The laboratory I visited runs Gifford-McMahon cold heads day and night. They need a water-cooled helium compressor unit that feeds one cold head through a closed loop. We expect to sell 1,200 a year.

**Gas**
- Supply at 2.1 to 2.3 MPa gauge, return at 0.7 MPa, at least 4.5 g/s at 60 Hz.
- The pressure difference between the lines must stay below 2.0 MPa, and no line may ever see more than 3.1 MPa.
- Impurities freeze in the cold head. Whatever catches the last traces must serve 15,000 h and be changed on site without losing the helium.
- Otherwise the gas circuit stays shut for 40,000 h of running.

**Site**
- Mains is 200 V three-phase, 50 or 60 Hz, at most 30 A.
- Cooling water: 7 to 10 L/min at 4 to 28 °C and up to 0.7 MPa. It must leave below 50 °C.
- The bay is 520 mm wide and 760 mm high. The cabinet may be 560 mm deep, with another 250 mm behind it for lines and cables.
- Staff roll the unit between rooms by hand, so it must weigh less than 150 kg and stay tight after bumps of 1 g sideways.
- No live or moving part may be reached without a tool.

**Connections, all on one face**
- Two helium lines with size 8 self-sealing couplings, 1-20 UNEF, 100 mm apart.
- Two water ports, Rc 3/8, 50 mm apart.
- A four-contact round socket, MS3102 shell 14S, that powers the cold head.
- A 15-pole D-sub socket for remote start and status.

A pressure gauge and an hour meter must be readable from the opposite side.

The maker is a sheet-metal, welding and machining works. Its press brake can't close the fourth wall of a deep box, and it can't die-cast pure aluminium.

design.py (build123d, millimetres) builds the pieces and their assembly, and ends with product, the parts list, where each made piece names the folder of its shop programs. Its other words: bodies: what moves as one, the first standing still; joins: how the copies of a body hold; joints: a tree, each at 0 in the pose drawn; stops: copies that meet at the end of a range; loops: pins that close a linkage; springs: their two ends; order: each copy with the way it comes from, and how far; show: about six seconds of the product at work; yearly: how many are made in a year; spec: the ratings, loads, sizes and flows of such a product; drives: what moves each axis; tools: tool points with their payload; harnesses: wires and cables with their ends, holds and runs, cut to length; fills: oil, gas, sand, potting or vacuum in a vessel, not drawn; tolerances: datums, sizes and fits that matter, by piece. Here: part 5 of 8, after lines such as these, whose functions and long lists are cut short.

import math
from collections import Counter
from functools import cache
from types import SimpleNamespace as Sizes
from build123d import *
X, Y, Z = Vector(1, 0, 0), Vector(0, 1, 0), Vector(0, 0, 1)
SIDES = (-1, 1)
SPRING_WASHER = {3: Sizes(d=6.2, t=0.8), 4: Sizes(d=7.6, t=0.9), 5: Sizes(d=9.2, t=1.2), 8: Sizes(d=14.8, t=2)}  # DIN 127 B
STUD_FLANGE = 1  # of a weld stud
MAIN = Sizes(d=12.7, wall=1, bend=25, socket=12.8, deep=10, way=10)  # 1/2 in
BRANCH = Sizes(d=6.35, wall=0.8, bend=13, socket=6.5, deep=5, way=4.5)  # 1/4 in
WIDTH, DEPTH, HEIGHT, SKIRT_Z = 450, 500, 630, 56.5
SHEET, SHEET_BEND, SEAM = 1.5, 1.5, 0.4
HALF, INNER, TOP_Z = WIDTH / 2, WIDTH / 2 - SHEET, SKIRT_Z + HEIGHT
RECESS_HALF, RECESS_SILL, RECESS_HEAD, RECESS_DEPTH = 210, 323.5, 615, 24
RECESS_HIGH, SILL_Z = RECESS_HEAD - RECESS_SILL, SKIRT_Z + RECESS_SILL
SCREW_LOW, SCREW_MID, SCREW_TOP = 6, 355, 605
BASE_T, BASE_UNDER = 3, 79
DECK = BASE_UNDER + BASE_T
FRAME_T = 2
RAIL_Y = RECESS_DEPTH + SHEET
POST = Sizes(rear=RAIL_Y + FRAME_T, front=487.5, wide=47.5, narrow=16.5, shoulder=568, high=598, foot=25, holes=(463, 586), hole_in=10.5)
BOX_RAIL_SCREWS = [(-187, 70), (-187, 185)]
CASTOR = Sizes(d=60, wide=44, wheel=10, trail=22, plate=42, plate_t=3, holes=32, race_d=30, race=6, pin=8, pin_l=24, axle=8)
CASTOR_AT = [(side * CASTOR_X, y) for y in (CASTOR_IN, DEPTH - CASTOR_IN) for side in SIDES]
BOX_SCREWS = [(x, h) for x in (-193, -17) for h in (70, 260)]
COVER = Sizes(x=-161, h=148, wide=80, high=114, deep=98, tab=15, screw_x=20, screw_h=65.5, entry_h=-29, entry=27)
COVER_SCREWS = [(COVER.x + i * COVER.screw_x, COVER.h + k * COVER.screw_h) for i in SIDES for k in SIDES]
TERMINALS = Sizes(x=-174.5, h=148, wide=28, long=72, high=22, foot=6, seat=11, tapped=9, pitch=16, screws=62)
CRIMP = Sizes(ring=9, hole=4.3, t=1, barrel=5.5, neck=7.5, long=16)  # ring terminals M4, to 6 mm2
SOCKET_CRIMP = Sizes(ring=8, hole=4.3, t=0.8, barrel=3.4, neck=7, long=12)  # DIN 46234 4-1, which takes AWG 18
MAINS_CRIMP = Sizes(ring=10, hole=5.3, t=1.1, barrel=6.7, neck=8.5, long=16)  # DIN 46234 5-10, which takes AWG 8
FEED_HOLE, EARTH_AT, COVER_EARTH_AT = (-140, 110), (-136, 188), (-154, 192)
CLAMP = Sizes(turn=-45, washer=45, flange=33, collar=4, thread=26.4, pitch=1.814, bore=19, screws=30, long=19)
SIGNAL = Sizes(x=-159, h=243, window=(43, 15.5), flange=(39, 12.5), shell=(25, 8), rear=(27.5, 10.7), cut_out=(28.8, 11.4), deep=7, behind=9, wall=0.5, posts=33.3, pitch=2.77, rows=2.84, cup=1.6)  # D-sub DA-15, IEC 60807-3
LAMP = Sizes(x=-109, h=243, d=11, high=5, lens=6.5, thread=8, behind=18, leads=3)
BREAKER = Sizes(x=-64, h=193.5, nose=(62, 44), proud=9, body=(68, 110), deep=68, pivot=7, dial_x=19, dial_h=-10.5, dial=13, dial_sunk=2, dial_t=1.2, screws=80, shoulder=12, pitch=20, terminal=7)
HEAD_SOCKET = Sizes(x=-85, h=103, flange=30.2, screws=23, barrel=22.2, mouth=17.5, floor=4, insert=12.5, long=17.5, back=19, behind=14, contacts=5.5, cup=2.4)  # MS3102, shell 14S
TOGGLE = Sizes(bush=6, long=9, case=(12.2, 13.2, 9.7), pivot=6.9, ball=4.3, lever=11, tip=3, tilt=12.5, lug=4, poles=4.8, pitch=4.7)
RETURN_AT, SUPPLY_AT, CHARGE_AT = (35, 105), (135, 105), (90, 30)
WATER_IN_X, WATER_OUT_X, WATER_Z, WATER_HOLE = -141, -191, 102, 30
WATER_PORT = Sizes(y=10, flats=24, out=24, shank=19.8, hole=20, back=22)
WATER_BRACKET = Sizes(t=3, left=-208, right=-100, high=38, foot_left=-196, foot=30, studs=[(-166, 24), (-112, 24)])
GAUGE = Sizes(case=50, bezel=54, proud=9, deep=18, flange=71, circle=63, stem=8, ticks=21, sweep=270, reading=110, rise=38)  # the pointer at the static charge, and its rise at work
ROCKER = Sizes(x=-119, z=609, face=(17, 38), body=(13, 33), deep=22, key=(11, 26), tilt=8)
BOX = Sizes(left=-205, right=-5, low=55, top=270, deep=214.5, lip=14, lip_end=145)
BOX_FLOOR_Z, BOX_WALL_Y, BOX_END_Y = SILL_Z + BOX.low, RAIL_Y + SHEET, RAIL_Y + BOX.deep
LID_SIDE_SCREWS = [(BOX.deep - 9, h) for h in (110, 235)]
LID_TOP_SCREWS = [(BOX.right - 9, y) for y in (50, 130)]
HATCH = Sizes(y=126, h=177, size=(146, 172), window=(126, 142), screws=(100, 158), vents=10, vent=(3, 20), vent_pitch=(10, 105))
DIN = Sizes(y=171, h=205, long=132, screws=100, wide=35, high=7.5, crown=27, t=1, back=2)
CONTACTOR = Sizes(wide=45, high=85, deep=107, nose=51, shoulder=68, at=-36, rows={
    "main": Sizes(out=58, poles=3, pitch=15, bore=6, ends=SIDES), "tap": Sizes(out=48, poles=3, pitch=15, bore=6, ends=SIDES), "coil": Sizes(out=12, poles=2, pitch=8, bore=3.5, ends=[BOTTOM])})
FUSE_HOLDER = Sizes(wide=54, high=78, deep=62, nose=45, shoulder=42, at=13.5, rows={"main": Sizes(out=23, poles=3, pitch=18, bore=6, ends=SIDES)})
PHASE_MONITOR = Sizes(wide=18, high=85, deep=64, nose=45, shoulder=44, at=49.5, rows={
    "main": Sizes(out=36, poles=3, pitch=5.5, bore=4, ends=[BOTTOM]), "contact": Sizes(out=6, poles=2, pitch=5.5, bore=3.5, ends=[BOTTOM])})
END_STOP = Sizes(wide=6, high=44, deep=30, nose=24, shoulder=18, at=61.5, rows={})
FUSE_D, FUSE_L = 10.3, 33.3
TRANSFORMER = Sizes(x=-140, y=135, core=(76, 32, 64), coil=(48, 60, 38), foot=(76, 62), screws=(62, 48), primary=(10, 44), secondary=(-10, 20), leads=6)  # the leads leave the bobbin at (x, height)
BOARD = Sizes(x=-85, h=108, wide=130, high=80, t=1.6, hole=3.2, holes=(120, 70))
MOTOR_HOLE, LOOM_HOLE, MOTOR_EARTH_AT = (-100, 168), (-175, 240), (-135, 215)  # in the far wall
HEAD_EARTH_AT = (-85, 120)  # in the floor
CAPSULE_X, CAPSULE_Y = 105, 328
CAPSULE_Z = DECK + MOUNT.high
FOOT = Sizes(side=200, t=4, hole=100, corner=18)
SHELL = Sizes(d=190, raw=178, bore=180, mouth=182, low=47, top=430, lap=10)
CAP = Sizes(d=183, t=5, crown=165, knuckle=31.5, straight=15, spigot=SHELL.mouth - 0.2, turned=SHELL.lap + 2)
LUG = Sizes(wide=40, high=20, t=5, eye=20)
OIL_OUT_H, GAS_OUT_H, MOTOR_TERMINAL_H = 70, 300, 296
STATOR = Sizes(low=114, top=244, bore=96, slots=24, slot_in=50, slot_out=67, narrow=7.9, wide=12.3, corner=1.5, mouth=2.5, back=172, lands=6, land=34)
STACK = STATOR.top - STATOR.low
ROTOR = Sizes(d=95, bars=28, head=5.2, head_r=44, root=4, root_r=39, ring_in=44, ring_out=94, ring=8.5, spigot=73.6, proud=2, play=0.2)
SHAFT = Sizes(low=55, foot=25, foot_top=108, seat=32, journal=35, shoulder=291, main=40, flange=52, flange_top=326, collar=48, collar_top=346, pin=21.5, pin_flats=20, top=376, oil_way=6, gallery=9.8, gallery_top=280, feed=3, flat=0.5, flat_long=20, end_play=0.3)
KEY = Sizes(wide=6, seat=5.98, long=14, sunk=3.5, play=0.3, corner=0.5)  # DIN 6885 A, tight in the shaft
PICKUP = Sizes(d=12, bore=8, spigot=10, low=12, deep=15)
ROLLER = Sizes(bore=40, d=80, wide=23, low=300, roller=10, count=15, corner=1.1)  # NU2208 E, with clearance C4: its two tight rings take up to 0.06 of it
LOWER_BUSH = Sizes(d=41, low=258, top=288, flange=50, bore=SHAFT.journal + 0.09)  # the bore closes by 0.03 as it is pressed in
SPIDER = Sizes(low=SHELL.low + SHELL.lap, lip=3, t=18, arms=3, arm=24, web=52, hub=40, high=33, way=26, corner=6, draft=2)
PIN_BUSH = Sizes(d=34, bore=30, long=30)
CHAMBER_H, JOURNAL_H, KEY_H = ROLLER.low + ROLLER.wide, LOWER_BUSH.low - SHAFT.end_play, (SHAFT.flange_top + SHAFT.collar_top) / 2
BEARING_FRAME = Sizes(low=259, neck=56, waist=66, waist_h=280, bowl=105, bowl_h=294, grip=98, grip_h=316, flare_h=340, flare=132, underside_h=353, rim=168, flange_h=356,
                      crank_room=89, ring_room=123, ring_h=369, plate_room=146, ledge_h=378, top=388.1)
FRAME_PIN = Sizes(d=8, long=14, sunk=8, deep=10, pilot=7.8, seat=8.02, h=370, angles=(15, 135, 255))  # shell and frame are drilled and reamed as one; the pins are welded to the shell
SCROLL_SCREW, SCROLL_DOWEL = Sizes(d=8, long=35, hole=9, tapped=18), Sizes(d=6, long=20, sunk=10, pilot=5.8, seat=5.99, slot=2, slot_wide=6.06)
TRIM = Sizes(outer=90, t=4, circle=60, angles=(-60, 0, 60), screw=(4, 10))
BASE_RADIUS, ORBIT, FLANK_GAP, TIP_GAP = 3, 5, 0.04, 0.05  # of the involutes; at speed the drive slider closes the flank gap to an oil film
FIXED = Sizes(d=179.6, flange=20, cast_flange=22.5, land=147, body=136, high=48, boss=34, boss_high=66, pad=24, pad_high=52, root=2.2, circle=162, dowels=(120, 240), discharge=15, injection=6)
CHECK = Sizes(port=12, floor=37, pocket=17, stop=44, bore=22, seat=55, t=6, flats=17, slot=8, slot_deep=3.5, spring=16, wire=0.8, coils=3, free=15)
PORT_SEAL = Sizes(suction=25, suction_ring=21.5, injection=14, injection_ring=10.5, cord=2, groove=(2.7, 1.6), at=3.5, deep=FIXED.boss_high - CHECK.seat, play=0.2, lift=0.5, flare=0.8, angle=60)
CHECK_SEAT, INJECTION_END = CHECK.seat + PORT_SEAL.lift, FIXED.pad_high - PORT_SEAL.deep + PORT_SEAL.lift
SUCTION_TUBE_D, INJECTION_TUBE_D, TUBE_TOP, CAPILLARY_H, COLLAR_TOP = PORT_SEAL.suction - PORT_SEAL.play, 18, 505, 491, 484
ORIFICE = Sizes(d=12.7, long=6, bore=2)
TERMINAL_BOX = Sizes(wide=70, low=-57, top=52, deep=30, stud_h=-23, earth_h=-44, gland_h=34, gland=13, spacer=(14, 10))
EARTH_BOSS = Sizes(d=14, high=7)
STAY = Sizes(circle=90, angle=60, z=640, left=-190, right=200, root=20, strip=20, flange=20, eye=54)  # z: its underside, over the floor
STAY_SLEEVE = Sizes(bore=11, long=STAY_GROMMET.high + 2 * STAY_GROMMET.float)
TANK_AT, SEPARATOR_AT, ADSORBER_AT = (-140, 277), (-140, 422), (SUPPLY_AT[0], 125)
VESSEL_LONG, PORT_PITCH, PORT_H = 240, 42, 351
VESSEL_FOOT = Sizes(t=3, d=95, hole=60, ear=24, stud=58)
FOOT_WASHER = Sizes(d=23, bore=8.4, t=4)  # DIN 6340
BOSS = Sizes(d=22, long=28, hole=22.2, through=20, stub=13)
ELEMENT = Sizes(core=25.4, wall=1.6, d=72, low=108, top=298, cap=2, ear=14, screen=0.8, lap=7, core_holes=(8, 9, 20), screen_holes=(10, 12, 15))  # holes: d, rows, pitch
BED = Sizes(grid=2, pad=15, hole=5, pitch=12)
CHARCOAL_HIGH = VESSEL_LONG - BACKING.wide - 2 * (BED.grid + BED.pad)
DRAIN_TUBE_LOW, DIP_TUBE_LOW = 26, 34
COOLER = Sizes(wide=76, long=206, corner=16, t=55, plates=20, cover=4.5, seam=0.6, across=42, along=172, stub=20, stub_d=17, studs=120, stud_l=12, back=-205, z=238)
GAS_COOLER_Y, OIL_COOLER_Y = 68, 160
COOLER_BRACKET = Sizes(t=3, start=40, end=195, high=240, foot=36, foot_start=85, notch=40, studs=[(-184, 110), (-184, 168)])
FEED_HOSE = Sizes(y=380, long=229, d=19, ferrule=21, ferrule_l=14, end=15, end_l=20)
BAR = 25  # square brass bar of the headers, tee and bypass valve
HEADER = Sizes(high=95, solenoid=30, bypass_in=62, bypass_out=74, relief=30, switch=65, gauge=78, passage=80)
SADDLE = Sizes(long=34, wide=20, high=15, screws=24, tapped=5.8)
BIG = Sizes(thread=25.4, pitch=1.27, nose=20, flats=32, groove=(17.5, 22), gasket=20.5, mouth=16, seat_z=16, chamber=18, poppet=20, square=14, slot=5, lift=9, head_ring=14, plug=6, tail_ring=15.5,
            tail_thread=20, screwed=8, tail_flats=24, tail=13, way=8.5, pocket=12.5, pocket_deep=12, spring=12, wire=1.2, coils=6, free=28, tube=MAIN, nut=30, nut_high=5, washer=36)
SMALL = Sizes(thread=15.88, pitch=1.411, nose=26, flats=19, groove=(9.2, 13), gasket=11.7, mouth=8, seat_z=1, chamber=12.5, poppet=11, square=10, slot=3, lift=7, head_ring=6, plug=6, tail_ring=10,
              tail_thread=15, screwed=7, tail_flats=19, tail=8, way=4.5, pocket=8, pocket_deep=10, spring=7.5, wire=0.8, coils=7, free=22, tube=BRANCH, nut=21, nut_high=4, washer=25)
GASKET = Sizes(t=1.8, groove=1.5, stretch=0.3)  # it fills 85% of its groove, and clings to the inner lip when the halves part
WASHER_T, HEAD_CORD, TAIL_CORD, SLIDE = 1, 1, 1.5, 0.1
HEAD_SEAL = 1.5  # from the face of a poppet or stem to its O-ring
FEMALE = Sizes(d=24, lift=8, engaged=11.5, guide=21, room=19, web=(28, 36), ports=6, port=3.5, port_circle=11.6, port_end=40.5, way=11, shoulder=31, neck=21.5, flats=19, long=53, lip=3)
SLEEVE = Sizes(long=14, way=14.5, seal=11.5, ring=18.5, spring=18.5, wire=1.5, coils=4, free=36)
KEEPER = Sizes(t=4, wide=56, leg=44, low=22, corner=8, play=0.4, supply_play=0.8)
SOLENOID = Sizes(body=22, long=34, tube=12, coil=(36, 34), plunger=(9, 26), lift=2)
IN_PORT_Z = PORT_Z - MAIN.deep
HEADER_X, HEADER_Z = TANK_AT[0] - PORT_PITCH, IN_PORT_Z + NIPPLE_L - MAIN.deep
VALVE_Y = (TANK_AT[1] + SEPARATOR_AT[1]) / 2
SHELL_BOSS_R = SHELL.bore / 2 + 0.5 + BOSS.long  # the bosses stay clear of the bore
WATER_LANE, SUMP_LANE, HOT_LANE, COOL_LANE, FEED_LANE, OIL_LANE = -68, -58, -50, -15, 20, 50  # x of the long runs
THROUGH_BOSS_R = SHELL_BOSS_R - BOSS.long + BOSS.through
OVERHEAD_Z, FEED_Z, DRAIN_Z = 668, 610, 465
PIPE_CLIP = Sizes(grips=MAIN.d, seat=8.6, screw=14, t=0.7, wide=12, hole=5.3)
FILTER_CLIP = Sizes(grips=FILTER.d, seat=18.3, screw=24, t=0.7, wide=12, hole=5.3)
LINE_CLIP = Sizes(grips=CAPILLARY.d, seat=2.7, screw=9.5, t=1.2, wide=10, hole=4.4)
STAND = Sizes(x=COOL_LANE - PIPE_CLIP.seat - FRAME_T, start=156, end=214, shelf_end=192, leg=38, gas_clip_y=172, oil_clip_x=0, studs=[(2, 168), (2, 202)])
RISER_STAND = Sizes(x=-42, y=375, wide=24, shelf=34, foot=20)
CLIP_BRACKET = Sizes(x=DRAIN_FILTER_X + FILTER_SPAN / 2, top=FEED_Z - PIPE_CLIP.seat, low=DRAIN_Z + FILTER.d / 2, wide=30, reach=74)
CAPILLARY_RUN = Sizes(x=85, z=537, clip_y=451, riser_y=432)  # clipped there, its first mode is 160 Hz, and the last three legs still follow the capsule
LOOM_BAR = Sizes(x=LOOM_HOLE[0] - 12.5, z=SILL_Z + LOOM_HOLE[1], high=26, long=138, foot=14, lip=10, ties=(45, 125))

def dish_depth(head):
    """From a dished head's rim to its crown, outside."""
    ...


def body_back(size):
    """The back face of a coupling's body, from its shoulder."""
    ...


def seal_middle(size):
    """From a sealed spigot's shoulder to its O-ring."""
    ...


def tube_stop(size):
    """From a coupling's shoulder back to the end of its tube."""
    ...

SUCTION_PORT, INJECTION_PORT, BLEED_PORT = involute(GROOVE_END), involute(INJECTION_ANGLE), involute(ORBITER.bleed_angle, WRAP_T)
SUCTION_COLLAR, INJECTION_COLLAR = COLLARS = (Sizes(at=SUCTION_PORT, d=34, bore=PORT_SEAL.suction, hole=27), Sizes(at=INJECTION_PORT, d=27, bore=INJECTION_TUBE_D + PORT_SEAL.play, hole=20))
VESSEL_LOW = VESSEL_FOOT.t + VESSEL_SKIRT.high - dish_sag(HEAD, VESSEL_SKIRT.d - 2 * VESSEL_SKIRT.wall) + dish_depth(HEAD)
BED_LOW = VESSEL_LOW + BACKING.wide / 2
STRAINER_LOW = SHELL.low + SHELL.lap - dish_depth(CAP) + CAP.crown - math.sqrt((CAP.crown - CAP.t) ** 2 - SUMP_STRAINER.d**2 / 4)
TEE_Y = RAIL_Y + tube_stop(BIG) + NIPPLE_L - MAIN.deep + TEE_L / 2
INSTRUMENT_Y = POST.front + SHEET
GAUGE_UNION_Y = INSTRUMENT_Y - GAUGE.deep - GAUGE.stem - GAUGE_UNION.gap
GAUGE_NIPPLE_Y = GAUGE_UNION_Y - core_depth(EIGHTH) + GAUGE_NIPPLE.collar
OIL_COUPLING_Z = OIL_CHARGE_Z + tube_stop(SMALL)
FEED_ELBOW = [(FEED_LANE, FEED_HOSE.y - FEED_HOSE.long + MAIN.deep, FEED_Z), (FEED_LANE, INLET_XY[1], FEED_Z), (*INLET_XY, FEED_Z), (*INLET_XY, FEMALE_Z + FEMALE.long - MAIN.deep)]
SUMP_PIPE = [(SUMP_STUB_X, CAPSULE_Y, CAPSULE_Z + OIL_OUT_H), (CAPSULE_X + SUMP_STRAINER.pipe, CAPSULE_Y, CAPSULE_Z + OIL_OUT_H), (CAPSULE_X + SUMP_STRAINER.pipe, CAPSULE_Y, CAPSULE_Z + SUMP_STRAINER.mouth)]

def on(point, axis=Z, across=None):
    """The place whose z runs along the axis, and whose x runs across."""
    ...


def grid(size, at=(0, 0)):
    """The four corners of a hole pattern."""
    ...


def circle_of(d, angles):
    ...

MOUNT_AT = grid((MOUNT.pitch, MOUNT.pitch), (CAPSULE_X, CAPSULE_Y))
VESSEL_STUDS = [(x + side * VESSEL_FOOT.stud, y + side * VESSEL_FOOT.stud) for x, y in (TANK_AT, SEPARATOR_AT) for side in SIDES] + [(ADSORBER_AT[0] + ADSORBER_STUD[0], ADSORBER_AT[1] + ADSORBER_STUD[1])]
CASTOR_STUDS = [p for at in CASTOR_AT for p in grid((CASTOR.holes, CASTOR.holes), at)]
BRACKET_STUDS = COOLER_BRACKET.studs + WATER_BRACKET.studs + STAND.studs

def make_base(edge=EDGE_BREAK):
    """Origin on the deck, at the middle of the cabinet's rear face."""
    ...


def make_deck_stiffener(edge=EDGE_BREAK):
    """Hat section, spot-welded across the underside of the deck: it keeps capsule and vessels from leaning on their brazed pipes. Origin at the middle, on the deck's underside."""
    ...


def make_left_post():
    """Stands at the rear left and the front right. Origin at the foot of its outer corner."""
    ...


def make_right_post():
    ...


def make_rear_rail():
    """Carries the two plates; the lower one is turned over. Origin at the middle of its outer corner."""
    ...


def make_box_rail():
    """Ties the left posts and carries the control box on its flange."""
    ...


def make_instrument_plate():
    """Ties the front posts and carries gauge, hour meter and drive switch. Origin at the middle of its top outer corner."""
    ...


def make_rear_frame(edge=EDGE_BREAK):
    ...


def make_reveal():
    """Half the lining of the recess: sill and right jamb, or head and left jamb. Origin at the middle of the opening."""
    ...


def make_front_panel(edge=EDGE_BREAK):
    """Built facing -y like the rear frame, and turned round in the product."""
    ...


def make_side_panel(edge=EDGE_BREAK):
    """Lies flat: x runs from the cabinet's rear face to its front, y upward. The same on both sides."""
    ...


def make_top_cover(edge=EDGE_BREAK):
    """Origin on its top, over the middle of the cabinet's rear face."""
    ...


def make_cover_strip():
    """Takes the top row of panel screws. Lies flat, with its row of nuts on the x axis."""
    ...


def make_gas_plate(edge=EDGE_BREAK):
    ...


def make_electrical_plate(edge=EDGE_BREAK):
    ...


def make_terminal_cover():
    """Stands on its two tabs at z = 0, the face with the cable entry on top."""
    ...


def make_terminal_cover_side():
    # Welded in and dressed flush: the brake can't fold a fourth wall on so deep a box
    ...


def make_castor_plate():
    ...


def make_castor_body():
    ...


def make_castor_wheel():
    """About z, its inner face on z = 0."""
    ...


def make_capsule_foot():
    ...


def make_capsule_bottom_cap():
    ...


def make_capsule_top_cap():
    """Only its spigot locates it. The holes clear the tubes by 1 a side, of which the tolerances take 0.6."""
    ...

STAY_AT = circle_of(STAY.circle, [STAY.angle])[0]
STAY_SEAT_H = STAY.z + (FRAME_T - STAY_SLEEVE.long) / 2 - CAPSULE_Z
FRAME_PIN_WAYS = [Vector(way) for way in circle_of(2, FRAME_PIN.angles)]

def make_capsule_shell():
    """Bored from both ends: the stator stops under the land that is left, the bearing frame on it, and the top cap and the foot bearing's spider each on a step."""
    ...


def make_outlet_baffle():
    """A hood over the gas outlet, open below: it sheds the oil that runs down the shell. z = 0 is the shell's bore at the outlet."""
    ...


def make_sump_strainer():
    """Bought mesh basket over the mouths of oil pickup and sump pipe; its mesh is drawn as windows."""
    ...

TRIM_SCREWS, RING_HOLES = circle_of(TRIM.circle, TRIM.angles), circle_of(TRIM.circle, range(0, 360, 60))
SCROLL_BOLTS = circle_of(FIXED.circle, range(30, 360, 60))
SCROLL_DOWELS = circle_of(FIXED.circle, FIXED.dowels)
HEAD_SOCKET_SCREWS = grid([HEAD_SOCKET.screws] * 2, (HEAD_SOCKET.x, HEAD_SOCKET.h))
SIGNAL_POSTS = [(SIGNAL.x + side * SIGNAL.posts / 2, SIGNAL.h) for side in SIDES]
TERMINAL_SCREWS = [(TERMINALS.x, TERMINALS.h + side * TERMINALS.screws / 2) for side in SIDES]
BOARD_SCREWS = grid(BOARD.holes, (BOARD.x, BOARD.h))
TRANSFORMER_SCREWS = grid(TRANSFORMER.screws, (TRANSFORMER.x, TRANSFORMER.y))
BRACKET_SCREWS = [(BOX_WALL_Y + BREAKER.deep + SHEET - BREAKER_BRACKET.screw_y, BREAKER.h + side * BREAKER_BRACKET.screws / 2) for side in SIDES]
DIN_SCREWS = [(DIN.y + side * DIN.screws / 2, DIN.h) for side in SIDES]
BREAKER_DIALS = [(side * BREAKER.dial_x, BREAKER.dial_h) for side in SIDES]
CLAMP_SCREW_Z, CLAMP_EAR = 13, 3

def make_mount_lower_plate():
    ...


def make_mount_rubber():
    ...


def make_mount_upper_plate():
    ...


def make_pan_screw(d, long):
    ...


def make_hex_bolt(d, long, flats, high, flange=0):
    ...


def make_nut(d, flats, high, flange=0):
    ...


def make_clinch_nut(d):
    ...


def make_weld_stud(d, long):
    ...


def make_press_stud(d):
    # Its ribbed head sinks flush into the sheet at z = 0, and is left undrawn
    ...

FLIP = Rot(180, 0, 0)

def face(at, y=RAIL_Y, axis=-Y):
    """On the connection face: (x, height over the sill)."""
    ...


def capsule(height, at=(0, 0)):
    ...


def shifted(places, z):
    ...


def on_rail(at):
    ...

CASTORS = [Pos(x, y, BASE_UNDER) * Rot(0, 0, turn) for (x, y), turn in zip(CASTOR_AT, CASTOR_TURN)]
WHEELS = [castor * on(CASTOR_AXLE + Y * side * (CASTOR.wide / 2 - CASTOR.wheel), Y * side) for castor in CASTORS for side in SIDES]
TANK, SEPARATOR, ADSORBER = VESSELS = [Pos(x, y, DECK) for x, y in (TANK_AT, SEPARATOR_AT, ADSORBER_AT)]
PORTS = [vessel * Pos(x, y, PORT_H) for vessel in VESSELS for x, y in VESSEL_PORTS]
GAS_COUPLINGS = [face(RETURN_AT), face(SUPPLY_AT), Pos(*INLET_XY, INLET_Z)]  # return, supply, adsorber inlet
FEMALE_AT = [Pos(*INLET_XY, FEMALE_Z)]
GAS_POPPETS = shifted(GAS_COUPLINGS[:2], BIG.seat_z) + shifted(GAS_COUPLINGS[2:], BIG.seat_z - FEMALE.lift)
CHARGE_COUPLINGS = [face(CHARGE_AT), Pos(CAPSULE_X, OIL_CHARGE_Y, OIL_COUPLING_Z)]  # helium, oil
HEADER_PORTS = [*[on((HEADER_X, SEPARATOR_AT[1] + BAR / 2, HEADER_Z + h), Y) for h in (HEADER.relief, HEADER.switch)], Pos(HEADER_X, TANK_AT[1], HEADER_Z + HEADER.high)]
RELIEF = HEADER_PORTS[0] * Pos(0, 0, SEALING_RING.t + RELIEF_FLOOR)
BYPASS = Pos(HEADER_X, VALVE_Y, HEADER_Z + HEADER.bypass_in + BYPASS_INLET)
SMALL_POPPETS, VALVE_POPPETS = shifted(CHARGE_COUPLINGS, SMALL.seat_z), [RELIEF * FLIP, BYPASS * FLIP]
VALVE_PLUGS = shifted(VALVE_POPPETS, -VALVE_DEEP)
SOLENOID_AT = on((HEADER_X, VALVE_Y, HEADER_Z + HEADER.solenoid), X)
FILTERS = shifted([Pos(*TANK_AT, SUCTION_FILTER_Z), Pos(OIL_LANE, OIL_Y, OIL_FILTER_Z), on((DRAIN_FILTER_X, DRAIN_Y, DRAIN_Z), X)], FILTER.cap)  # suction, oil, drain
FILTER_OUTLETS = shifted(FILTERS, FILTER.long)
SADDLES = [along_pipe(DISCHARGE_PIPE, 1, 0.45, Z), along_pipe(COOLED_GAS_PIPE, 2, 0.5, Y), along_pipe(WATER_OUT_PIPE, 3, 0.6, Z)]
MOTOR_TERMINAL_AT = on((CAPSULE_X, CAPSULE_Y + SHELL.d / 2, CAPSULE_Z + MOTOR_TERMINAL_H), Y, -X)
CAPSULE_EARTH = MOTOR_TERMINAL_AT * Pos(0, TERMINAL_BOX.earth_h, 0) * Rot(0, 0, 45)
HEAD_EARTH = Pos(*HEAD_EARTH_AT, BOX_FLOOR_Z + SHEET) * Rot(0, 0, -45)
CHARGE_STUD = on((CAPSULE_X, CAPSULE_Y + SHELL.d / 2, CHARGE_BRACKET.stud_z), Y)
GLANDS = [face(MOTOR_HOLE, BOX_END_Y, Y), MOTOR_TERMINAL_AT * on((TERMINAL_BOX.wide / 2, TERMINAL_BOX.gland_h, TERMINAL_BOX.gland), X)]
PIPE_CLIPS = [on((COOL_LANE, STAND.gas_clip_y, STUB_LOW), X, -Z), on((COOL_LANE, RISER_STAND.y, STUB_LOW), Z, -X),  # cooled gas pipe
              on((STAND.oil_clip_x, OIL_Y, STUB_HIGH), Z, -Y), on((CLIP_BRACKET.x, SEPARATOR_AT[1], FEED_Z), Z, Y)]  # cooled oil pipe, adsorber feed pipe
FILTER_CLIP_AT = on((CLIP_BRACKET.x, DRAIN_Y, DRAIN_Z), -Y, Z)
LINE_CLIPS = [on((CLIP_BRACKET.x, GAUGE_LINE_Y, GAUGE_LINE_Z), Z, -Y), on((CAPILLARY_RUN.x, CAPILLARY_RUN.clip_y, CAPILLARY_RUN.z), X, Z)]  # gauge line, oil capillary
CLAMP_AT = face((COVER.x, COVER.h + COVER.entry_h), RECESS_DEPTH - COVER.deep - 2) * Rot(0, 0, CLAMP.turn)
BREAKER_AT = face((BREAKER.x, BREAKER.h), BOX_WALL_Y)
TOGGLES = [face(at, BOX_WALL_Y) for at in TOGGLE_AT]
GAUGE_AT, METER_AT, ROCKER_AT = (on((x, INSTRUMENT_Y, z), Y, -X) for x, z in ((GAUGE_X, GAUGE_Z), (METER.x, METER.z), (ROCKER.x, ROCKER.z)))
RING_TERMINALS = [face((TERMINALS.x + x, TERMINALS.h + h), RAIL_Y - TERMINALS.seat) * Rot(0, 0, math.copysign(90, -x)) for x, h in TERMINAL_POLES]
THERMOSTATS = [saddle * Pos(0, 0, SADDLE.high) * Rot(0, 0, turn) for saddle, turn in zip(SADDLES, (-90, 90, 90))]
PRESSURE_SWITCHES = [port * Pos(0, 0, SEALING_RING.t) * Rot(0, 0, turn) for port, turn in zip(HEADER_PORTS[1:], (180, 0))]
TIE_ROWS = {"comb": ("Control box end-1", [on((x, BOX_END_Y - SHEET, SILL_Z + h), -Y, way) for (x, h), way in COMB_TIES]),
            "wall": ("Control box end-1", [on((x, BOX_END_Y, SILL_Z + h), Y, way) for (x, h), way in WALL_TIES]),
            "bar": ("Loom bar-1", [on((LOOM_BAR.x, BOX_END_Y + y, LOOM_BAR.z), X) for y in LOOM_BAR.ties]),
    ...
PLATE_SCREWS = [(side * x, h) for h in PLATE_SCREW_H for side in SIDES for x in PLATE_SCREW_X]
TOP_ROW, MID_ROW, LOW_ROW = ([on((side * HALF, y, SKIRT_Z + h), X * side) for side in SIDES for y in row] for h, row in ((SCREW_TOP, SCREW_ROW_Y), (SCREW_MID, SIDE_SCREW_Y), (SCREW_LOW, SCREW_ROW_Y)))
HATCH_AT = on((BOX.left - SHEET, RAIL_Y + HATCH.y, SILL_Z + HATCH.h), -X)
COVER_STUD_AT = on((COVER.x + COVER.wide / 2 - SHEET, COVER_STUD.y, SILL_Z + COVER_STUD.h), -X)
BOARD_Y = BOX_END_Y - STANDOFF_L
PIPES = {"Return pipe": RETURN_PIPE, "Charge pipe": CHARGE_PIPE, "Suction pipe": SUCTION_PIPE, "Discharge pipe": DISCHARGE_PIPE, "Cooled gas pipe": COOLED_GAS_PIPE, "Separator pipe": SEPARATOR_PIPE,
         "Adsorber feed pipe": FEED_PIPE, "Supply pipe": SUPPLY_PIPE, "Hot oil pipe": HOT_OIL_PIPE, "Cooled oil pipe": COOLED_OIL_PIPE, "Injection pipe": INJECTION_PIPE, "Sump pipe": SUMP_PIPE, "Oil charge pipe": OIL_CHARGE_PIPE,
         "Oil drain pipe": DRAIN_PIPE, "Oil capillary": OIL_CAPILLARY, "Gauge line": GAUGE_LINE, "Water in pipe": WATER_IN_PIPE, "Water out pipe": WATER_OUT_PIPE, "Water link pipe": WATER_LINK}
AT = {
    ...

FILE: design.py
    "Vessel stud": [Pos(x, y, DECK) for x, y in VESSEL_STUDS],
    "Rail nut": [face(at, POST.rear, Y) for at in PLATE_SCREWS],
    "Base nut": [place * FLIP for place in shifted(LOW_ROW, -SHEET - BASE_T)],
    "Post nut": [place * FLIP for place in shifted(MID_ROW, -SHEET - FRAME_T)],
    "Strip nut": [place * FLIP for place in shifted(TOP_ROW, -SHEET - FRAME_T)],
    "Instrument plate": [Pos(0, INSTRUMENT_Y, TOP_Z - SHEET)],
    "Instrument plate screw": [on((side * (INNER - POST.hole_in), INSTRUMENT_Y, DECK + h), Y) for side in SIDES for h in POST.holes],
    "Rear frame": [Pos(0, 0, SKIRT_Z)],
    "Reveal": [Pos(0, SHEET, SILL_Z + RECESS_HIGH / 2) * Rot(0, turn, 0) for turn in (0, 180)],
    "Front panel": [Pos(0, DEPTH, SKIRT_Z) * Rot(0, 0, 180)],
    "Side panel": [on((x, 0, SKIRT_Z), X) for x in (-HALF, INNER)],
    "Top cover": [Pos(0, 0, TOP_Z)],
    "Cover strip": [on((x, 0, SKIRT_Z + SCREW_TOP), X) for x in (-INNER, INNER - FRAME_T)],
    "Panel screw": TOP_ROW + MID_ROW + LOW_ROW,
    "Gas plate": [face((0, 0))],
    "Electrical plate": [face((0, 0))],
    "Plate screw": [face(at, RECESS_DEPTH) for at in PLATE_SCREWS],
    "Terminal cover": [face((COVER.x, COVER.h), RECESS_DEPTH)],
    "Terminal cover side": [face((COVER.x, COVER.h), RECESS_DEPTH) * on(X * -COVER.wide / 2, X)],
    "Terminal cover screw": [face(at, RECESS_DEPTH - SHEET) for at in COVER_SCREWS],
    "Castor plate": [Pos(x, y, BASE_UNDER) for x, y in CASTOR_AT],
    "Castor body": CASTORS,
    "Castor wheel": WHEELS,
    "Castor stud": [on((x, y, DECK), -Z) for x, y in CASTOR_STUDS],
    "Castor nut": [on((x, y, BASE_UNDER - CASTOR.plate_t), -Z) for x, y in CASTOR_STUDS],
    # capsule
    **{name: [Pos(x, y, DECK) for x, y in MOUNT_AT] for name in ("Mount lower plate", "Mount rubber", "Mount upper plate")},
    "Mount nut": [on((x, y, BASE_UNDER), -Z) for x, y in MOUNT_AT],
    "Mount bolt": [Pos(x, y, CAPSULE_Z + FOOT.t) for x, y in MOUNT_AT],
    "Capsule foot": [capsule(0)],
    "Capsule bottom cap": [capsule(SHELL.low + SHELL.lap) * FLIP],
    "Sump strainer": [capsule(STRAINER_LOW)],
    "Outlet baffle": [capsule(GAS_OUT_H) * on(X * -SHELL.raw / 2, X)],
    "Capsule shell": [capsule(SHELL.low)],
    "Capsule top cap": [capsule(SHELL.top - SHELL.lap)],
    **{name: [capsule(COLLAR_TOP, collar.at) * on(Z * 0, Z, collar.at.normalized())] for name, collar in zip(("Suction collar", "Injection collar"), COLLARS)},
    "Lifting lug": [capsule(SHELL.top - SHELL.lap + dish_depth(CAP)) * on(X * -LUG.t / 2, X)],
    **{name: [capsule(STAY_SEAT_H, STAY_AT) * Rot(0, 0, STAY.angle)] for name in ("Stay boss", "Stay sleeve")},
    "Stay bolt": [capsule(STAY_SEAT_H + STAY_SLEEVE.long, STAY_AT)],
    "Stay grommet": [capsule(STAY.z - CAPSULE_Z, STAY_AT)],
    "Capsule stay": [Pos(0, POST.front, STAY.z)],
    **{name: [capsule(STATOR.low)] for name in ("Stator core", "Stator winding", "Rotor core")},
    "Rotor bar": [capsule(STATOR.low - ROTOR.proud) * slot for slot in PolarLocations(0, ROTOR.bars)],
    "Rotor end ring": [capsule(STATOR.low) * FLIP, capsule(STATOR.top)],
    "Trim weight": [capsule(STATOR.low - ROTOR.ring - TRIM.t)],
    "Trim screw": [capsule(STATOR.low - ROTOR.ring - TRIM.t, at) * FLIP for at in TRIM_SCREWS],
    "Slot liner": [capsule(STATOR.low) * slot for slot in PolarLocations(0, STATOR.slots)],
    "Slot wedge": [capsule(STATOR.low + STACK / 2) * slot * on(X * STATOR.slot_in, X) for slot in PolarLocations(0, STATOR.slots)],
    "Crankshaft": [capsule(0)],
    "Drive slider": [capsule(SHAFT.collar_top, (ORBIT, 0))],
    "Weight key": [capsule(KEY_H) * on(Y * (SHAFT.collar / 2 - KEY.sunk), Y, Z)],
    "Thrust sleeve": [capsule(STATOR.top)],
    "Oil pickup": [capsule(PICKUP.low)],
    "Balance weight": [capsule(SHAFT.flange_top)],
    "Bearing frame": [capsule(0)],
    "Frame pin": [capsule(FRAME_PIN.h) * on(way * (SHELL.bore / 2 - FRAME_PIN.sunk), way, Z) for way in FRAME_PIN_WAYS],
    "Lower bush": [capsule(LOWER_BUSH.low)],
    **{name: [capsule(SPIDER.low)] for name in ("Foot bearing spider", "Foot bush")},
    "Main bearing outer ring": [capsule(ROLLER.low)],
    "Main bearing inner ring": [capsule(ROLLER.low)],
    "Oldham ring": [capsule(BEARING_FRAME.ring_h + TIP_GAP, (ORBIT, 0))],
    "Orbiting scroll": [capsule(BEARING_FRAME.ledge_h + TIP_GAP, (ORBIT, 0))],
    "Crank pin bush": [capsule(BEARING_FRAME.ledge_h + TIP_GAP - PIN_BUSH.long, (ORBIT, 0))],
    "Fixed scroll": [capsule(BEARING_FRAME.top)],
    "Scroll screw": [capsule(BEARING_FRAME.top + FIXED.flange, at) for at in SCROLL_BOLTS],
    "Scroll dowel": [capsule(BEARING_FRAME.top - SCROLL_DOWEL.sunk, at) for at in SCROLL_DOWELS],
    "Check valve spring": [capsule(BEARING_FRAME.top + CHECK.floor, SUCTION_PORT)],
    **{name: [capsule(BEARING_FRAME.top + CHECK_SEAT, SUCTION_PORT)] for name in ("Check valve plate", "Suction tube")},
    "Suction tube seal": [capsule(BEARING_FRAME.top + CHECK_SEAT + PORT_SEAL.at, SUCTION_PORT)],
    "Injection tube": [capsule(BEARING_FRAME.top + INJECTION_END + PORT_SEAL.deep, INJECTION_PORT)],
    "Injection tube seal": [capsule(BEARING_FRAME.top + INJECTION_END + PORT_SEAL.at, INJECTION_PORT)],
    "Oil orifice": [capsule(TUBE_TOP - MAIN.deep - ORIFICE.long, INJECTION_PORT)],
    **{name: [MOTOR_TERMINAL_AT] for name in ("Motor terminal", "Winding plug", "Motor plug", "Motor terminal box")},
    **{name: [MOTOR_TERMINAL_AT * Pos(0, TERMINAL_BOX.stud_h, 0)] for name in ("Terminal box stud", "Terminal box spacer")},
    "Terminal box nut": [MOTOR_TERMINAL_AT * Pos(0, TERMINAL_BOX.stud_h, TERMINAL_BOX.deep)],
    "Earth boss": [CAPSULE_EARTH],
    # vessels: 1 storage tank, 2 oil separator, 3 adsorber
    "Vessel foot": [TANK, SEPARATOR],
    "Adsorber foot": [ADSORBER],
    "Adsorber washer": [Pos(*VESSEL_STUDS[-1], DECK + VESSEL_FOOT.t)],
    "Vessel nut": [Pos(x, y, DECK + VESSEL_FOOT.t) for x, y in VESSEL_STUDS[:-1]] + [Pos(*VESSEL_STUDS[-1], DECK + VESSEL_FOOT.t + FOOT_WASHER.t)],
    "Vessel skirt": shifted(VESSELS, VESSEL_FOOT.t),
    "Vessel bottom head": [place * FLIP for place in shifted(VESSELS, VESSEL_LOW)],
    "Vessel shell": shifted(VESSELS, VESSEL_LOW),
    "Backing ring": [vessel * Pos(0, 0, VESSEL_LOW + h) for vessel in VESSELS for h in (0, VESSEL_LONG)],
    "Vessel top head": shifted(VESSELS, VESSEL_LOW + VESSEL_LONG),
    "Port boss": PORTS[:5] + [PORTS[7], capsule(GAS_OUT_H) * on(X * -SHELL_BOSS_R, -X)],
    "Through boss": [PORTS[6] * Pos(0, 0, BOSS.through - BOSS.long), capsule(OIL_OUT_H) * on(X * -THROUGH_BOSS_R, -X)],
    "Small through boss": [PORTS[5] * Pos(0, 0, BOSS.through - BOSS.long)],
    "Small port boss": [capsule(OIL_OUT_H) * on(Y * SHELL_BOSS_R, Y)],
    "Bake out plug": [PORTS[8]],
    **{name: shifted([SEPARATOR], ELEMENT.low) for name in ("Separator core", "Separator fibre", "Separator screen")},
    "Separator top cap": shifted([SEPARATOR], ELEMENT.top),
    "Separator bottom cap": shifted([SEPARATOR], ELEMENT.low - ELEMENT.cap),
    "Adsorber dip tube": [ADSORBER * Pos(-PORT_PITCH, 0, DIP_TUBE_LOW)],
    "Adsorber grid": [ADSORBER * Pos(0, 0, BED_LOW + h) for h in (0, BED.grid + 2 * BED.pad + CHARCOAL_HIGH)],
    "Adsorber pad": [ADSORBER * Pos(0, 0, BED_LOW + BED.grid + h) for h in (0, BED.pad + CHARCOAL_HIGH)],
    "Charcoal bed": shifted([ADSORBER], BED_LOW + BED.grid + BED.pad),
    # coolers: 1 gas, 2 oil
    "Plate cooler": [on((COOLER.back, y, COOLER.z), X) for y in (GAS_COOLER_Y, OIL_COOLER_Y)],
    "Cooler bracket": [Pos(COOLER.back - COOLER_BRACKET.t, 0, DECK)],
    "Cooler nut": [on((COOLER.back - COOLER_BRACKET.t, y, COOLER.z + side * COOLER.studs / 2), -X) for y in (GAS_COOLER_Y, OIL_COOLER_Y) for side in SIDES],
    "Bracket stud": [Pos(x, y, BASE_UNDER) for x, y in BRACKET_STUDS],
    "Bracket nut": [Pos(x, y, DECK + t) for bracket, t in ((COOLER_BRACKET, COOLER_BRACKET.t), (WATER_BRACKET, WATER_BRACKET.t), (STAND, FRAME_T)) for x, y in bracket.studs],
    "Water bracket": [Pos(0, WATER_PORT.y, DECK)],
    "Water port": [on((x, WATER_PORT.y, WATER_Z), -Y) for x in (WATER_IN_X, WATER_OUT_X)],
    "Water socket": [on((WATER_IN_X, WATER_PORT.y - WATER_PORT.out, WATER_Z), -Y)],
    "Water plug": [on((WATER_OUT_X, WATER_PORT.y - WATER_PORT.out, WATER_Z), -Y)],
    # piping and valves
    **{name: [Pos(*corners[0])] for name, corners in PIPES.items()},
    "Pipe nipple": shifted([PORTS[k] for k in (0, 1, 3)], -MAIN.deep) + [face(RETURN_AT, RAIL_Y + tube_stop(BIG), Y)],
    "Adsorber feed hose": [on((FEED_LANE, FEED_HOSE.y, FEED_Z), -Y)],
    "Adsorber feed elbow": [Pos(*FEED_ELBOW[0])],
    "Pipe sleeve": [Pos(COOL_LANE, SEPARATOR_AT[1], IN_PORT_Z - 1), on(Vector(SUMP_PIPE[0]) - X, X)],
    "Return tee": [face(RETURN_AT, TEE_Y)],
    "Filter can": FILTERS,
    "Filter strainer": FILTERS,
    "Filter cap": [FILTERS[0] * FLIP, FILTERS[1] * FLIP, FILTER_OUTLETS[1]],
    "Suction filter cap": FILTER_OUTLETS[:1],
    "Drain filter cap": [FILTERS[2] * FLIP],
    "Capillary filter cap": FILTER_OUTLETS[2:],
    "Low header": [Pos(HEADER_X, TANK_AT[1], HEADER_Z)],
    "High header": [Pos(HEADER_X, SEPARATOR_AT[1], HEADER_Z)],
    "Relief valve body": [RELIEF],
    "Bypass valve body": [BYPASS],
    "Bypass pipe": [on((HEADER_X, VALVE_Y + side * (BAR / 2 - BRANCH.deep), HEADER_Z + h), Y * side) for side, h in zip(SIDES, (HEADER.bypass_out, HEADER.bypass_in))],
    "Relief spring": shifted([RELIEF], SMALL.poppet),
    "Bypass spring": shifted([BYPASS], SMALL.poppet),
    "Valve plug": VALVE_PLUGS,
    **{name: VALVE_POPPETS for name in ("Valve poppet", "Valve seal")},
    "Valve shim": shifted(VALVE_PLUGS, SMALL.screwed + SMALL.plug),
    "Solenoid valve": [SOLENOID_AT],
    "Solenoid plunger": shifted([SOLENOID_AT], SOLENOID.lift),
    "Solenoid coil": shifted([SOLENOID_AT], SOLENOID.body / 2),
    "High pressure switch": PRESSURE_SWITCHES[:1],
    "Low pressure switch": PRESSURE_SWITCHES[1:],
    "Sealing ring": HEADER_PORTS,
    "Thermostat saddle": SADDLES,
    "Discharge thermostat": THERMOSTATS[:1],
    "Cooler thermostat": THERMOSTATS[1:],
    "Thermostat screw": [saddle * Pos(side * SADDLE.screws / 2, 0, SADDLE.high + 1) for saddle in SADDLES for side in SIDES],
    # pipe supports
    "Pipe stand": [Pos(STAND.x, 0, DECK)],
    "Riser stand": [Pos(RISER_STAND.x, RISER_STAND.y, DECK)],
    "Clip bracket": [Pos(CLIP_BRACKET.x, POST.front, CLIP_BRACKET.top)],
    **{name: PIPE_CLIPS for name in ("Pipe clip", "Pipe clip liner")},
    **{name: [FILTER_CLIP_AT] for name in ("Filter clip", "Filter clip liner")},
    "Clip screw": [clip * Pos(PIPE_CLIP.screw, 0, 2 * PIPE_CLIP.t - PIPE_CLIP.seat) for clip in PIPE_CLIPS] + [FILTER_CLIP_AT * Pos(FILTER_CLIP.screw, 0, -FILTER_CLIP.seat) * FLIP],
    "Clip nut": [clip * Pos(PIPE_CLIP.screw, 0, -PIPE_CLIP.seat - FRAME_T) * FLIP for clip in PIPE_CLIPS] + [FILTER_CLIP_AT * Pos(FILTER_CLIP.screw, 0, 2 * FILTER_CLIP.t - FILTER_CLIP.seat + FRAME_T)],
    "Capillary bracket": [Pos(CAPILLARY_RUN.x - LINE_CLIP.seat, POST.front, CAPILLARY_RUN.z)],

    "Line clip": LINE_CLIPS,
    "Line clip screw": [clip * Pos(LINE_CLIP.screw, 0, 2 * LINE_CLIP.t - LINE_CLIP.seat) for clip in LINE_CLIPS],
    "Oil charge bracket": [Pos(CAPSULE_X, CAPSULE_Y + SHELL.d / 2, OIL_COUPLING_Z)],
    "Oil charge stud": [CHARGE_STUD],
    "Oil charge nut": shifted([CHARGE_STUD], SHEET),
    # harness
    "Loom bar": [Pos(LOOM_BAR.x, BOX_END_Y, LOOM_BAR.z)],
    "Tie mount": [place for _, places in TIE_ROWS.values() for place in places],
    "Cable gland": GLANDS,
    "Gland nut": [place * FLIP for place in shifted(GLANDS, -SHEET)],
    # couplings
    "Gas coupling body": [place * Rot(0, 0, turn) for place, turn in zip(GAS_COUPLINGS, (0, 30, 0))],
    "Gas coupling tail": shifted(GAS_COUPLINGS, body_back(BIG)),
    "Gas tail seal": shifted(GAS_COUPLINGS, body_back(BIG) + seal_middle(BIG)),
    "Gas poppet": GAS_POPPETS,
    "Gas poppet seal": shifted(GAS_POPPETS, BIG.nose - BIG.seat_z - HEAD_SEAL) + shifted(FEMALE_AT, HEAD_SEAL - FEMALE.lift),
    "Gas coupling spring": shifted(GAS_COUPLINGS[:2], body_back(BIG) + BIG.screwed + BIG.plug - BIG.pocket_deep),
    "Inner coupling spring": shifted(GAS_COUPLINGS[2:], body_back(BIG) + BIG.screwed + BIG.plug - BIG.pocket_deep),
    "Gas coupling gasket": shifted(GAS_COUPLINGS, BIG.nose - GASKET.groove),
    "Gas coupling washer": shifted(GAS_COUPLINGS[:2], SHEET),
    "Gas coupling nut": [place * Rot(0, 0, 30) for place in shifted(GAS_COUPLINGS[:2], SHEET + WASHER_T)],
    "Coupling keeper": [face((0, 0), RAIL_Y + KEEPER.t)],
    **{name: FEMALE_AT for name in ("Female coupling body", "Coupling sleeve", "Coupling stem")},
    "Sleeve seal": shifted(FEMALE_AT, SLEEVE.seal),
    "Sleeve spring": shifted(FEMALE_AT, SLEEVE.long),
    "Union nut": shifted(FEMALE_AT, -FEMALE.engaged),
    "Charge coupling body": CHARGE_COUPLINGS,
    "Charge coupling tail": shifted(CHARGE_COUPLINGS, body_back(SMALL)),
    "Small tail seal": shifted(shifted(CHARGE_COUPLINGS, body_back(SMALL)) + VALVE_PLUGS, seal_middle(SMALL)),
    "Small poppet": SMALL_POPPETS,
    "Small poppet seal": shifted(CHARGE_COUPLINGS, SMALL.nose - HEAD_SEAL),
    "Charge coupling spring": shifted(CHARGE_COUPLINGS, body_back(SMALL) + SMALL.screwed + SMALL.plug - SMALL.pocket_deep),
    "Charge coupling gasket": shifted(CHARGE_COUPLINGS, SMALL.nose - GASKET.groove),
    "Charge coupling washer": shifted(CHARGE_COUPLINGS, SHEET),
    "Charge coupling nut": shifted(CHARGE_COUPLINGS, SHEET + WASHER_T),
    "Dust cap": shifted(CHARGE_COUPLINGS, SMALL.nose),
    # control box
    **{name: [Pos(0, RAIL_Y, SILL_Z)] for name in ("Control box", "Control box end")},
    "Control box lid": [Pos(BOX.left - SHEET, RAIL_Y, SILL_Z + BOX.top + SHEET)],
    "Lid screw": [on((BOX.left - SHEET, RAIL_Y + y, SILL_Z + h), -X) for y, h in LID_SIDE_SCREWS] + [Pos(x, RAIL_Y + y, SILL_Z + BOX.top + SHEET) for x, y in LID_TOP_SCREWS],
    "Fuse hatch": [HATCH_AT],
    "Hatch screw": [HATCH_AT * Pos(x, y, SHEET) for x, y in grid(HATCH.screws)],
    "Box nut": [face(at, BOX_WALL_Y, Y) for at in BOX_SCREWS + COVER_SCREWS + [COVER_EARTH_AT]] + [on((*HEAD_EARTH_AT, BOX_FLOOR_Z), -Z), face(MOTOR_EARTH_AT, BOX_END_Y, Y)],
    "Box washer": [face(at, RECESS_DEPTH) for at in BOX_SCREWS],
    "Box screw": [face(at, RECESS_DEPTH - 0.8) for at in BOX_SCREWS],
    "Box floor screw": [Pos(x, y, BOX_FLOOR_Z + SHEET) for x, y in BOX_RAIL_SCREWS],
    "Main breaker": [BREAKER_AT],
    "Main switch handle": [BREAKER_AT * Pos(0, BREAKER.pivot, BREAKER.proud)],
    **{name: [BREAKER_AT * Pos(x, h, BREAKER.proud - BREAKER.dial_sunk)] for name, (x, h) in zip(("Short circuit dial", "Overload dial"), BREAKER_DIALS)},
    "Breaker bracket": [Pos(BOX.right - SHEET, BOX_WALL_Y + BREAKER.deep + SHEET, SILL_Z + BREAKER.h)],
    "Breaker screw": [BREAKER_AT * Pos(0, side * BREAKER.screws / 2, -BREAKER.deep - SHEET) * FLIP for side in SIDES],
    "Breaker bracket screw": [on((BOX.right, y, SILL_Z + h), X) for y, h in BRACKET_SCREWS],
    "DIN rail": shifted([on_rail(0)], -DIN.back),
    "DIN rail nut": [on((BOX.right - SHEET - DIN.t, y, SILL_Z + h), -X) for y, h in DIN_SCREWS],
    "DIN rail screw": [on((BOX.right, y, SILL_Z + h), X) for y, h in DIN_SCREWS],
    "Contactor": [on_rail(CONTACTOR.at)],
    "Fuse holder": [on_rail(FUSE_HOLDER.at)],
    "Fuse": shifted([on_rail(FUSE_HOLDER.at + k * FUSE_HOLDER.wide / 3) for k in (-1, 0, 1)], FUSE_HOLDER.deep + DIN.high - DIN.back - FUSE_L + 4),
    "Phase monitor": [on_rail(PHASE_MONITOR.at)],
    "Rail end stop": [on_rail(side * END_STOP.at) for side in SIDES],
    "Transformer": [Pos(TRANSFORMER.x, TRANSFORMER.y, BOX_FLOOR_Z + SHEET)],
    "Transformer screw": [Pos(x, y, BOX_FLOOR_Z + 2 * SHEET) for x, y in TRANSFORMER_SCREWS],
    "Control board": [face((BOARD.x, BOARD.h), BOARD_Y)],
    "Board standoff": [face(at, BOX_END_Y) for at in BOARD_SCREWS],
    "Board screw": [face(at, BOARD_Y - BOARD.t) for at in BOARD_SCREWS],
    "Terminal block": [face((TERMINALS.x, TERMINALS.h))],
    "Terminal block screw": [face(at, RAIL_Y - TERMINALS.foot) for at in TERMINAL_SCREWS],
    "Ring terminal": RING_TERMINALS,
    "Terminal screw": shifted(RING_TERMINALS, MAINS_CRIMP.t),
    "Mains earth lug": [face(EARTH_AT) * Rot(0, 0, 180)],
    "Mains earth screw": [face(EARTH_AT, RAIL_Y - MAINS_CRIMP.t)],
    "Mains earth nut": [face(EARTH_AT, BOX_WALL_Y, Y)],
    "Socket earth lug": [HEAD_EARTH],
    "Earth lug": [face(MOTOR_EARTH_AT, BOX_END_Y - SHEET) * Rot(0, 0, 180), CAPSULE_EARTH * Pos(0, 0, EARTH_BOSS.high),
                  face(COVER_EARTH_AT) * Rot(0, 0, 90), COVER_STUD_AT * Pos(0, 0, STUD_FLANGE) * Rot(0, 0, -90)],
    "Earth screw": [face(MOTOR_EARTH_AT, BOX_END_Y - SHEET - CRIMP.t), CAPSULE_EARTH * Pos(0, 0, EARTH_BOSS.high + CRIMP.t), face(COVER_EARTH_AT, RAIL_Y - CRIMP.t), HEAD_EARTH * Pos(0, 0, SOCKET_CRIMP.t)],
    "Cover earth stud": [COVER_STUD_AT],
    "Cover earth nut": shifted([COVER_STUD_AT], STUD_FLANGE + CRIMP.t),
    **{name: [face((HEAD_SOCKET.x, HEAD_SOCKET.h))] for name in ("Cold head socket", "Cold head insert")},
    "Socket screw": [face(at, RAIL_Y - 3) for at in HEAD_SOCKET_SCREWS],
    **{name: [face((SIGNAL.x, SIGNAL.h))] for name in ("Signal socket", "Signal insert")},
    "Jack post": [face(at, RAIL_Y - 1) for at in SIGNAL_POSTS],
    **{name: [face((LAMP.x, LAMP.h))] for name in ("Valve lamp", "Lamp lens")},
    "Lamp nut": [face((LAMP.x, LAMP.h), BOX_WALL_Y, Y)],
    "Toggle switch": TOGGLES,
    "Toggle nut": shifted(TOGGLES, SHEET),
    "Toggle lever": [place * Rot(side * TOGGLE.tilt, 0, 0) for side, place in zip(SIDES, shifted(TOGGLES, TOGGLE.pivot))],
    "Grommet": [face(FEED_HOLE), face(LOOM_HOLE, BOX_END_Y, Y)],
    "Cable clamp": [CLAMP_AT],
    "Cable clamp strap": [CLAMP_AT],
    "Cable clamp screw": [CLAMP_AT * on((side * CLAMP.screws / 2, CLAMP_EAR + 3, CLAMP_SCREW_Z), Y) for side in SIDES],
    "Clamp washer": shifted([CLAMP_AT], -2),
    "Clamp nut": [CLAMP_AT * Pos(0, 0, -2 - SHEET) * FLIP],
    # front instruments
    **{name: [GAUGE_AT] for name in ("Gauge case", "Gauge dial", "Gauge window")},
    "Gauge pointer": [GAUGE_AT * Rot(0, 0, GAUGE.sweep / 2 - GAUGE.reading)],
    "Gauge screw": [GAUGE_AT * Pos(x, y, 1) for x, y in circle_of(GAUGE.circle, (90, 210, 330))],
    "Gauge union": shifted([GAUGE_AT], GAUGE_UNION_Y - INSTRUMENT_Y),
    **{name: shifted([GAUGE_AT], GAUGE_NIPPLE_Y - INSTRUMENT_Y) for name in ("Gauge nipple", "Gauge gasket")},
    "Hour meter": [METER_AT],
    "Drive switch": [ROCKER_AT],
    "Drive rocker": [ROCKER_AT * Rot(ROCKER.tilt, 0, 0)],
}

# Nuts behind sheet: their screws, and the thickness that these clamp
NUTS_BEHIND = {"Post flange nut": ("Instrument plate screw", SHEET + FRAME_T), "Box rail nut": ("Box floor screw", SHEET + FRAME_T), "Line clip nut": ("Line clip screw", 2 * LINE_CLIP.t + FRAME_T),
               "Gauge nut": ("Gauge screw", 1 + SHEET), "Socket nut": ("Socket screw", 3 + SHEET), "Terminal block nut": ("Terminal block screw", TERMINALS.foot + SHEET),
               "Transformer nut": ("Transformer screw", 2 * SHEET), "Lid nut": ("Lid screw", 2 * SHEET), "Hatch nut": ("Hatch screw", 2 * SHEET),
               "Breaker bracket nut": ("Breaker bracket screw", 2 * SHEET), "Jack post nut": ("Jack post", 1 + SHEET)}
AT.update({nut: [place * FLIP for place in shifted(AT[screw], -clamped)] for nut, (screw, clamped) in NUTS_BEHIND.items()})
AT["Jack post nut"] = [place * Rot(0, 0, 30) for place in AT["Jack post nut"]]  # a flat toward the socket's rear shell

# The capsule shakes the cabinet: these stand on spring washers, by size
SPRUNG = {3: ["Thermostat screw", "Transformer screw", "Lid screw", "Breaker bracket screw", "Board screw"],
          4: ["Instrument plate screw", "Terminal cover screw", "Box screw", "Box floor screw", "Breaker screw", "DIN rail screw", "Earth screw", "Cover earth nut", "Line clip screw"],
          5: ["Clip screw", "Terminal screw", "Mains earth screw"],
          8: ["Mount bolt"]}
AT.update({f"Spring washer M{d}": [seat for name in names for seat in AT[name]] for d, names in SPRUNG.items()})
AT.update({name: shifted(AT[name], SPRING_WASHER[d].t) for d, names in SPRUNG.items() for name in names})
PATCHED = ("Panel screw", "Plate screw", "Socket screw", "Terminal block screw", "Gauge screw", "Hatch screw")  # locked by a patch on the thread


def placed(name, piece):
    return [place * piece for place in AT[name]]


PAN_SCREWS = {"Panel screw": (5, 10), "Plate screw": (5, 10), "Clip screw": (5, 8), "Instrument plate screw": (4, 8), "Terminal cover screw": (4, 10), "Box screw": (4, 10), "Box floor screw": (4, 8),
              "Breaker screw": (4, 10), "DIN rail screw": (4, 6), "Earth screw": (4, 6), "Cable clamp screw": (4, 25), "Thermostat screw": (3, 6), "Lid screw": (3, 6), "Hatch screw": (3, 6), "Breaker bracket screw": (3, 6),
              "Transformer screw": (3, 6), "Board screw": (3, 6), "Terminal block screw": (3, 10), "Socket screw": (3, 6), "Gauge screw": (3, 6), "Terminal screw": (5, 10), "Mains earth screw": (5, 8), "Line clip screw": (4, 8)}

if __name__ == "__main__":
    assembly = Compound(children=[
        *placed("Base", make_base()),  # Base
        *placed("Deck stiffener", make_deck_stiffener()),  # Deck stiffener
        *placed("Left post", make_left_post()),  # Left post
        *placed("Right post", make_right_post()),  # Right post
        *placed("Rear rail", make_rear_rail()),  # Rear rail
        *placed("Box rail", make_box_rail()),  # Box rail
        *placed("Vessel stud", make_weld_stud(8, 20)),  # Vessel stud
        *placed("Rail nut", make_clinch_nut(5)),  # Rail nut
        *placed("Post nut", make_clinch_nut(5)),  # Post nut
        *placed("Strip nut", make_clinch_nut(5)),  # Strip nut
        *placed("Instrument plate", make_instrument_plate()),  # Instrument plate
        *placed("Instrument plate screw", make_pan_screw(*PAN_SCREWS["Instrument plate screw"])),  # Instrument plate screw
        *placed("Rear frame", make_rear_frame()),  # Rear frame
        *placed("Reveal", make_reveal()),  # Reveal
        *placed("Front panel", make_front_panel()),  # Front panel
        *placed("Side panel", make_side_panel()),  # Side panel
        *placed("Top cover", make_top_cover()),  # Top cover
        *placed("Cover strip", make_cover_strip()),  # Cover strip
        *placed("Panel screw", make_pan_screw(*PAN_SCREWS["Panel screw"])),  # Panel screw
        *placed("Gas plate", make_gas_plate()),  # Gas plate
        *placed("Electrical plate", make_electrical_plate()),  # Electrical plate
        *placed("Plate screw", make_pan_screw(*PAN_SCREWS["Plate screw"])),  # Plate screw
        *placed("Terminal cover", make_terminal_cover()),  # Terminal cover
        *placed("Terminal cover side", make_terminal_cover_side()),  # Terminal cover side
        *placed("Terminal cover screw", make_pan_screw(*PAN_SCREWS["Terminal cover screw"])),  # Terminal cover screw
        *placed("Castor plate", make_castor_plate()),  # Castor plate
        *placed("Castor body", make_castor_body()),  # Castor body
        *placed("Castor wheel", make_castor_wheel()),  # Castor wheel
        *placed("Castor stud", make_press_stud(5)),  # Castor stud
        *placed("Castor nut", make_nut(5, 8, 5, 11.8)),  # Castor nut
        *placed("Mount lower plate", make_mount_lower_plate()),  # Mount lower plate
        *placed("Mount rubber", make_mount_rubber()),  # Mount rubber
        *placed("Mount upper plate", make_mount_upper_plate()),  # Mount upper plate
        *placed("Mount nut", make_nut(8, 13, 8, 17.9)),  # Mount nut
        *placed("Mount bolt", make_hex_bolt(8, 12, 13, 5.3)),  # Mount bolt
        *placed("Capsule foot", make_capsule_foot()),  # Capsule foot
        *placed("Capsule bottom cap", make_capsule_bottom_cap()),  # Capsule bottom cap
        *placed("Capsule shell", make_capsule_shell()),  # Capsule shell
        *placed("Sump strainer", make_sump_strainer()),  # Sump strainer
        *placed("Outlet baffle", make_outlet_baffle()),  # Outlet baffle
        *placed("Capsule top cap", make_capsule_top_cap()),  # Capsule top cap
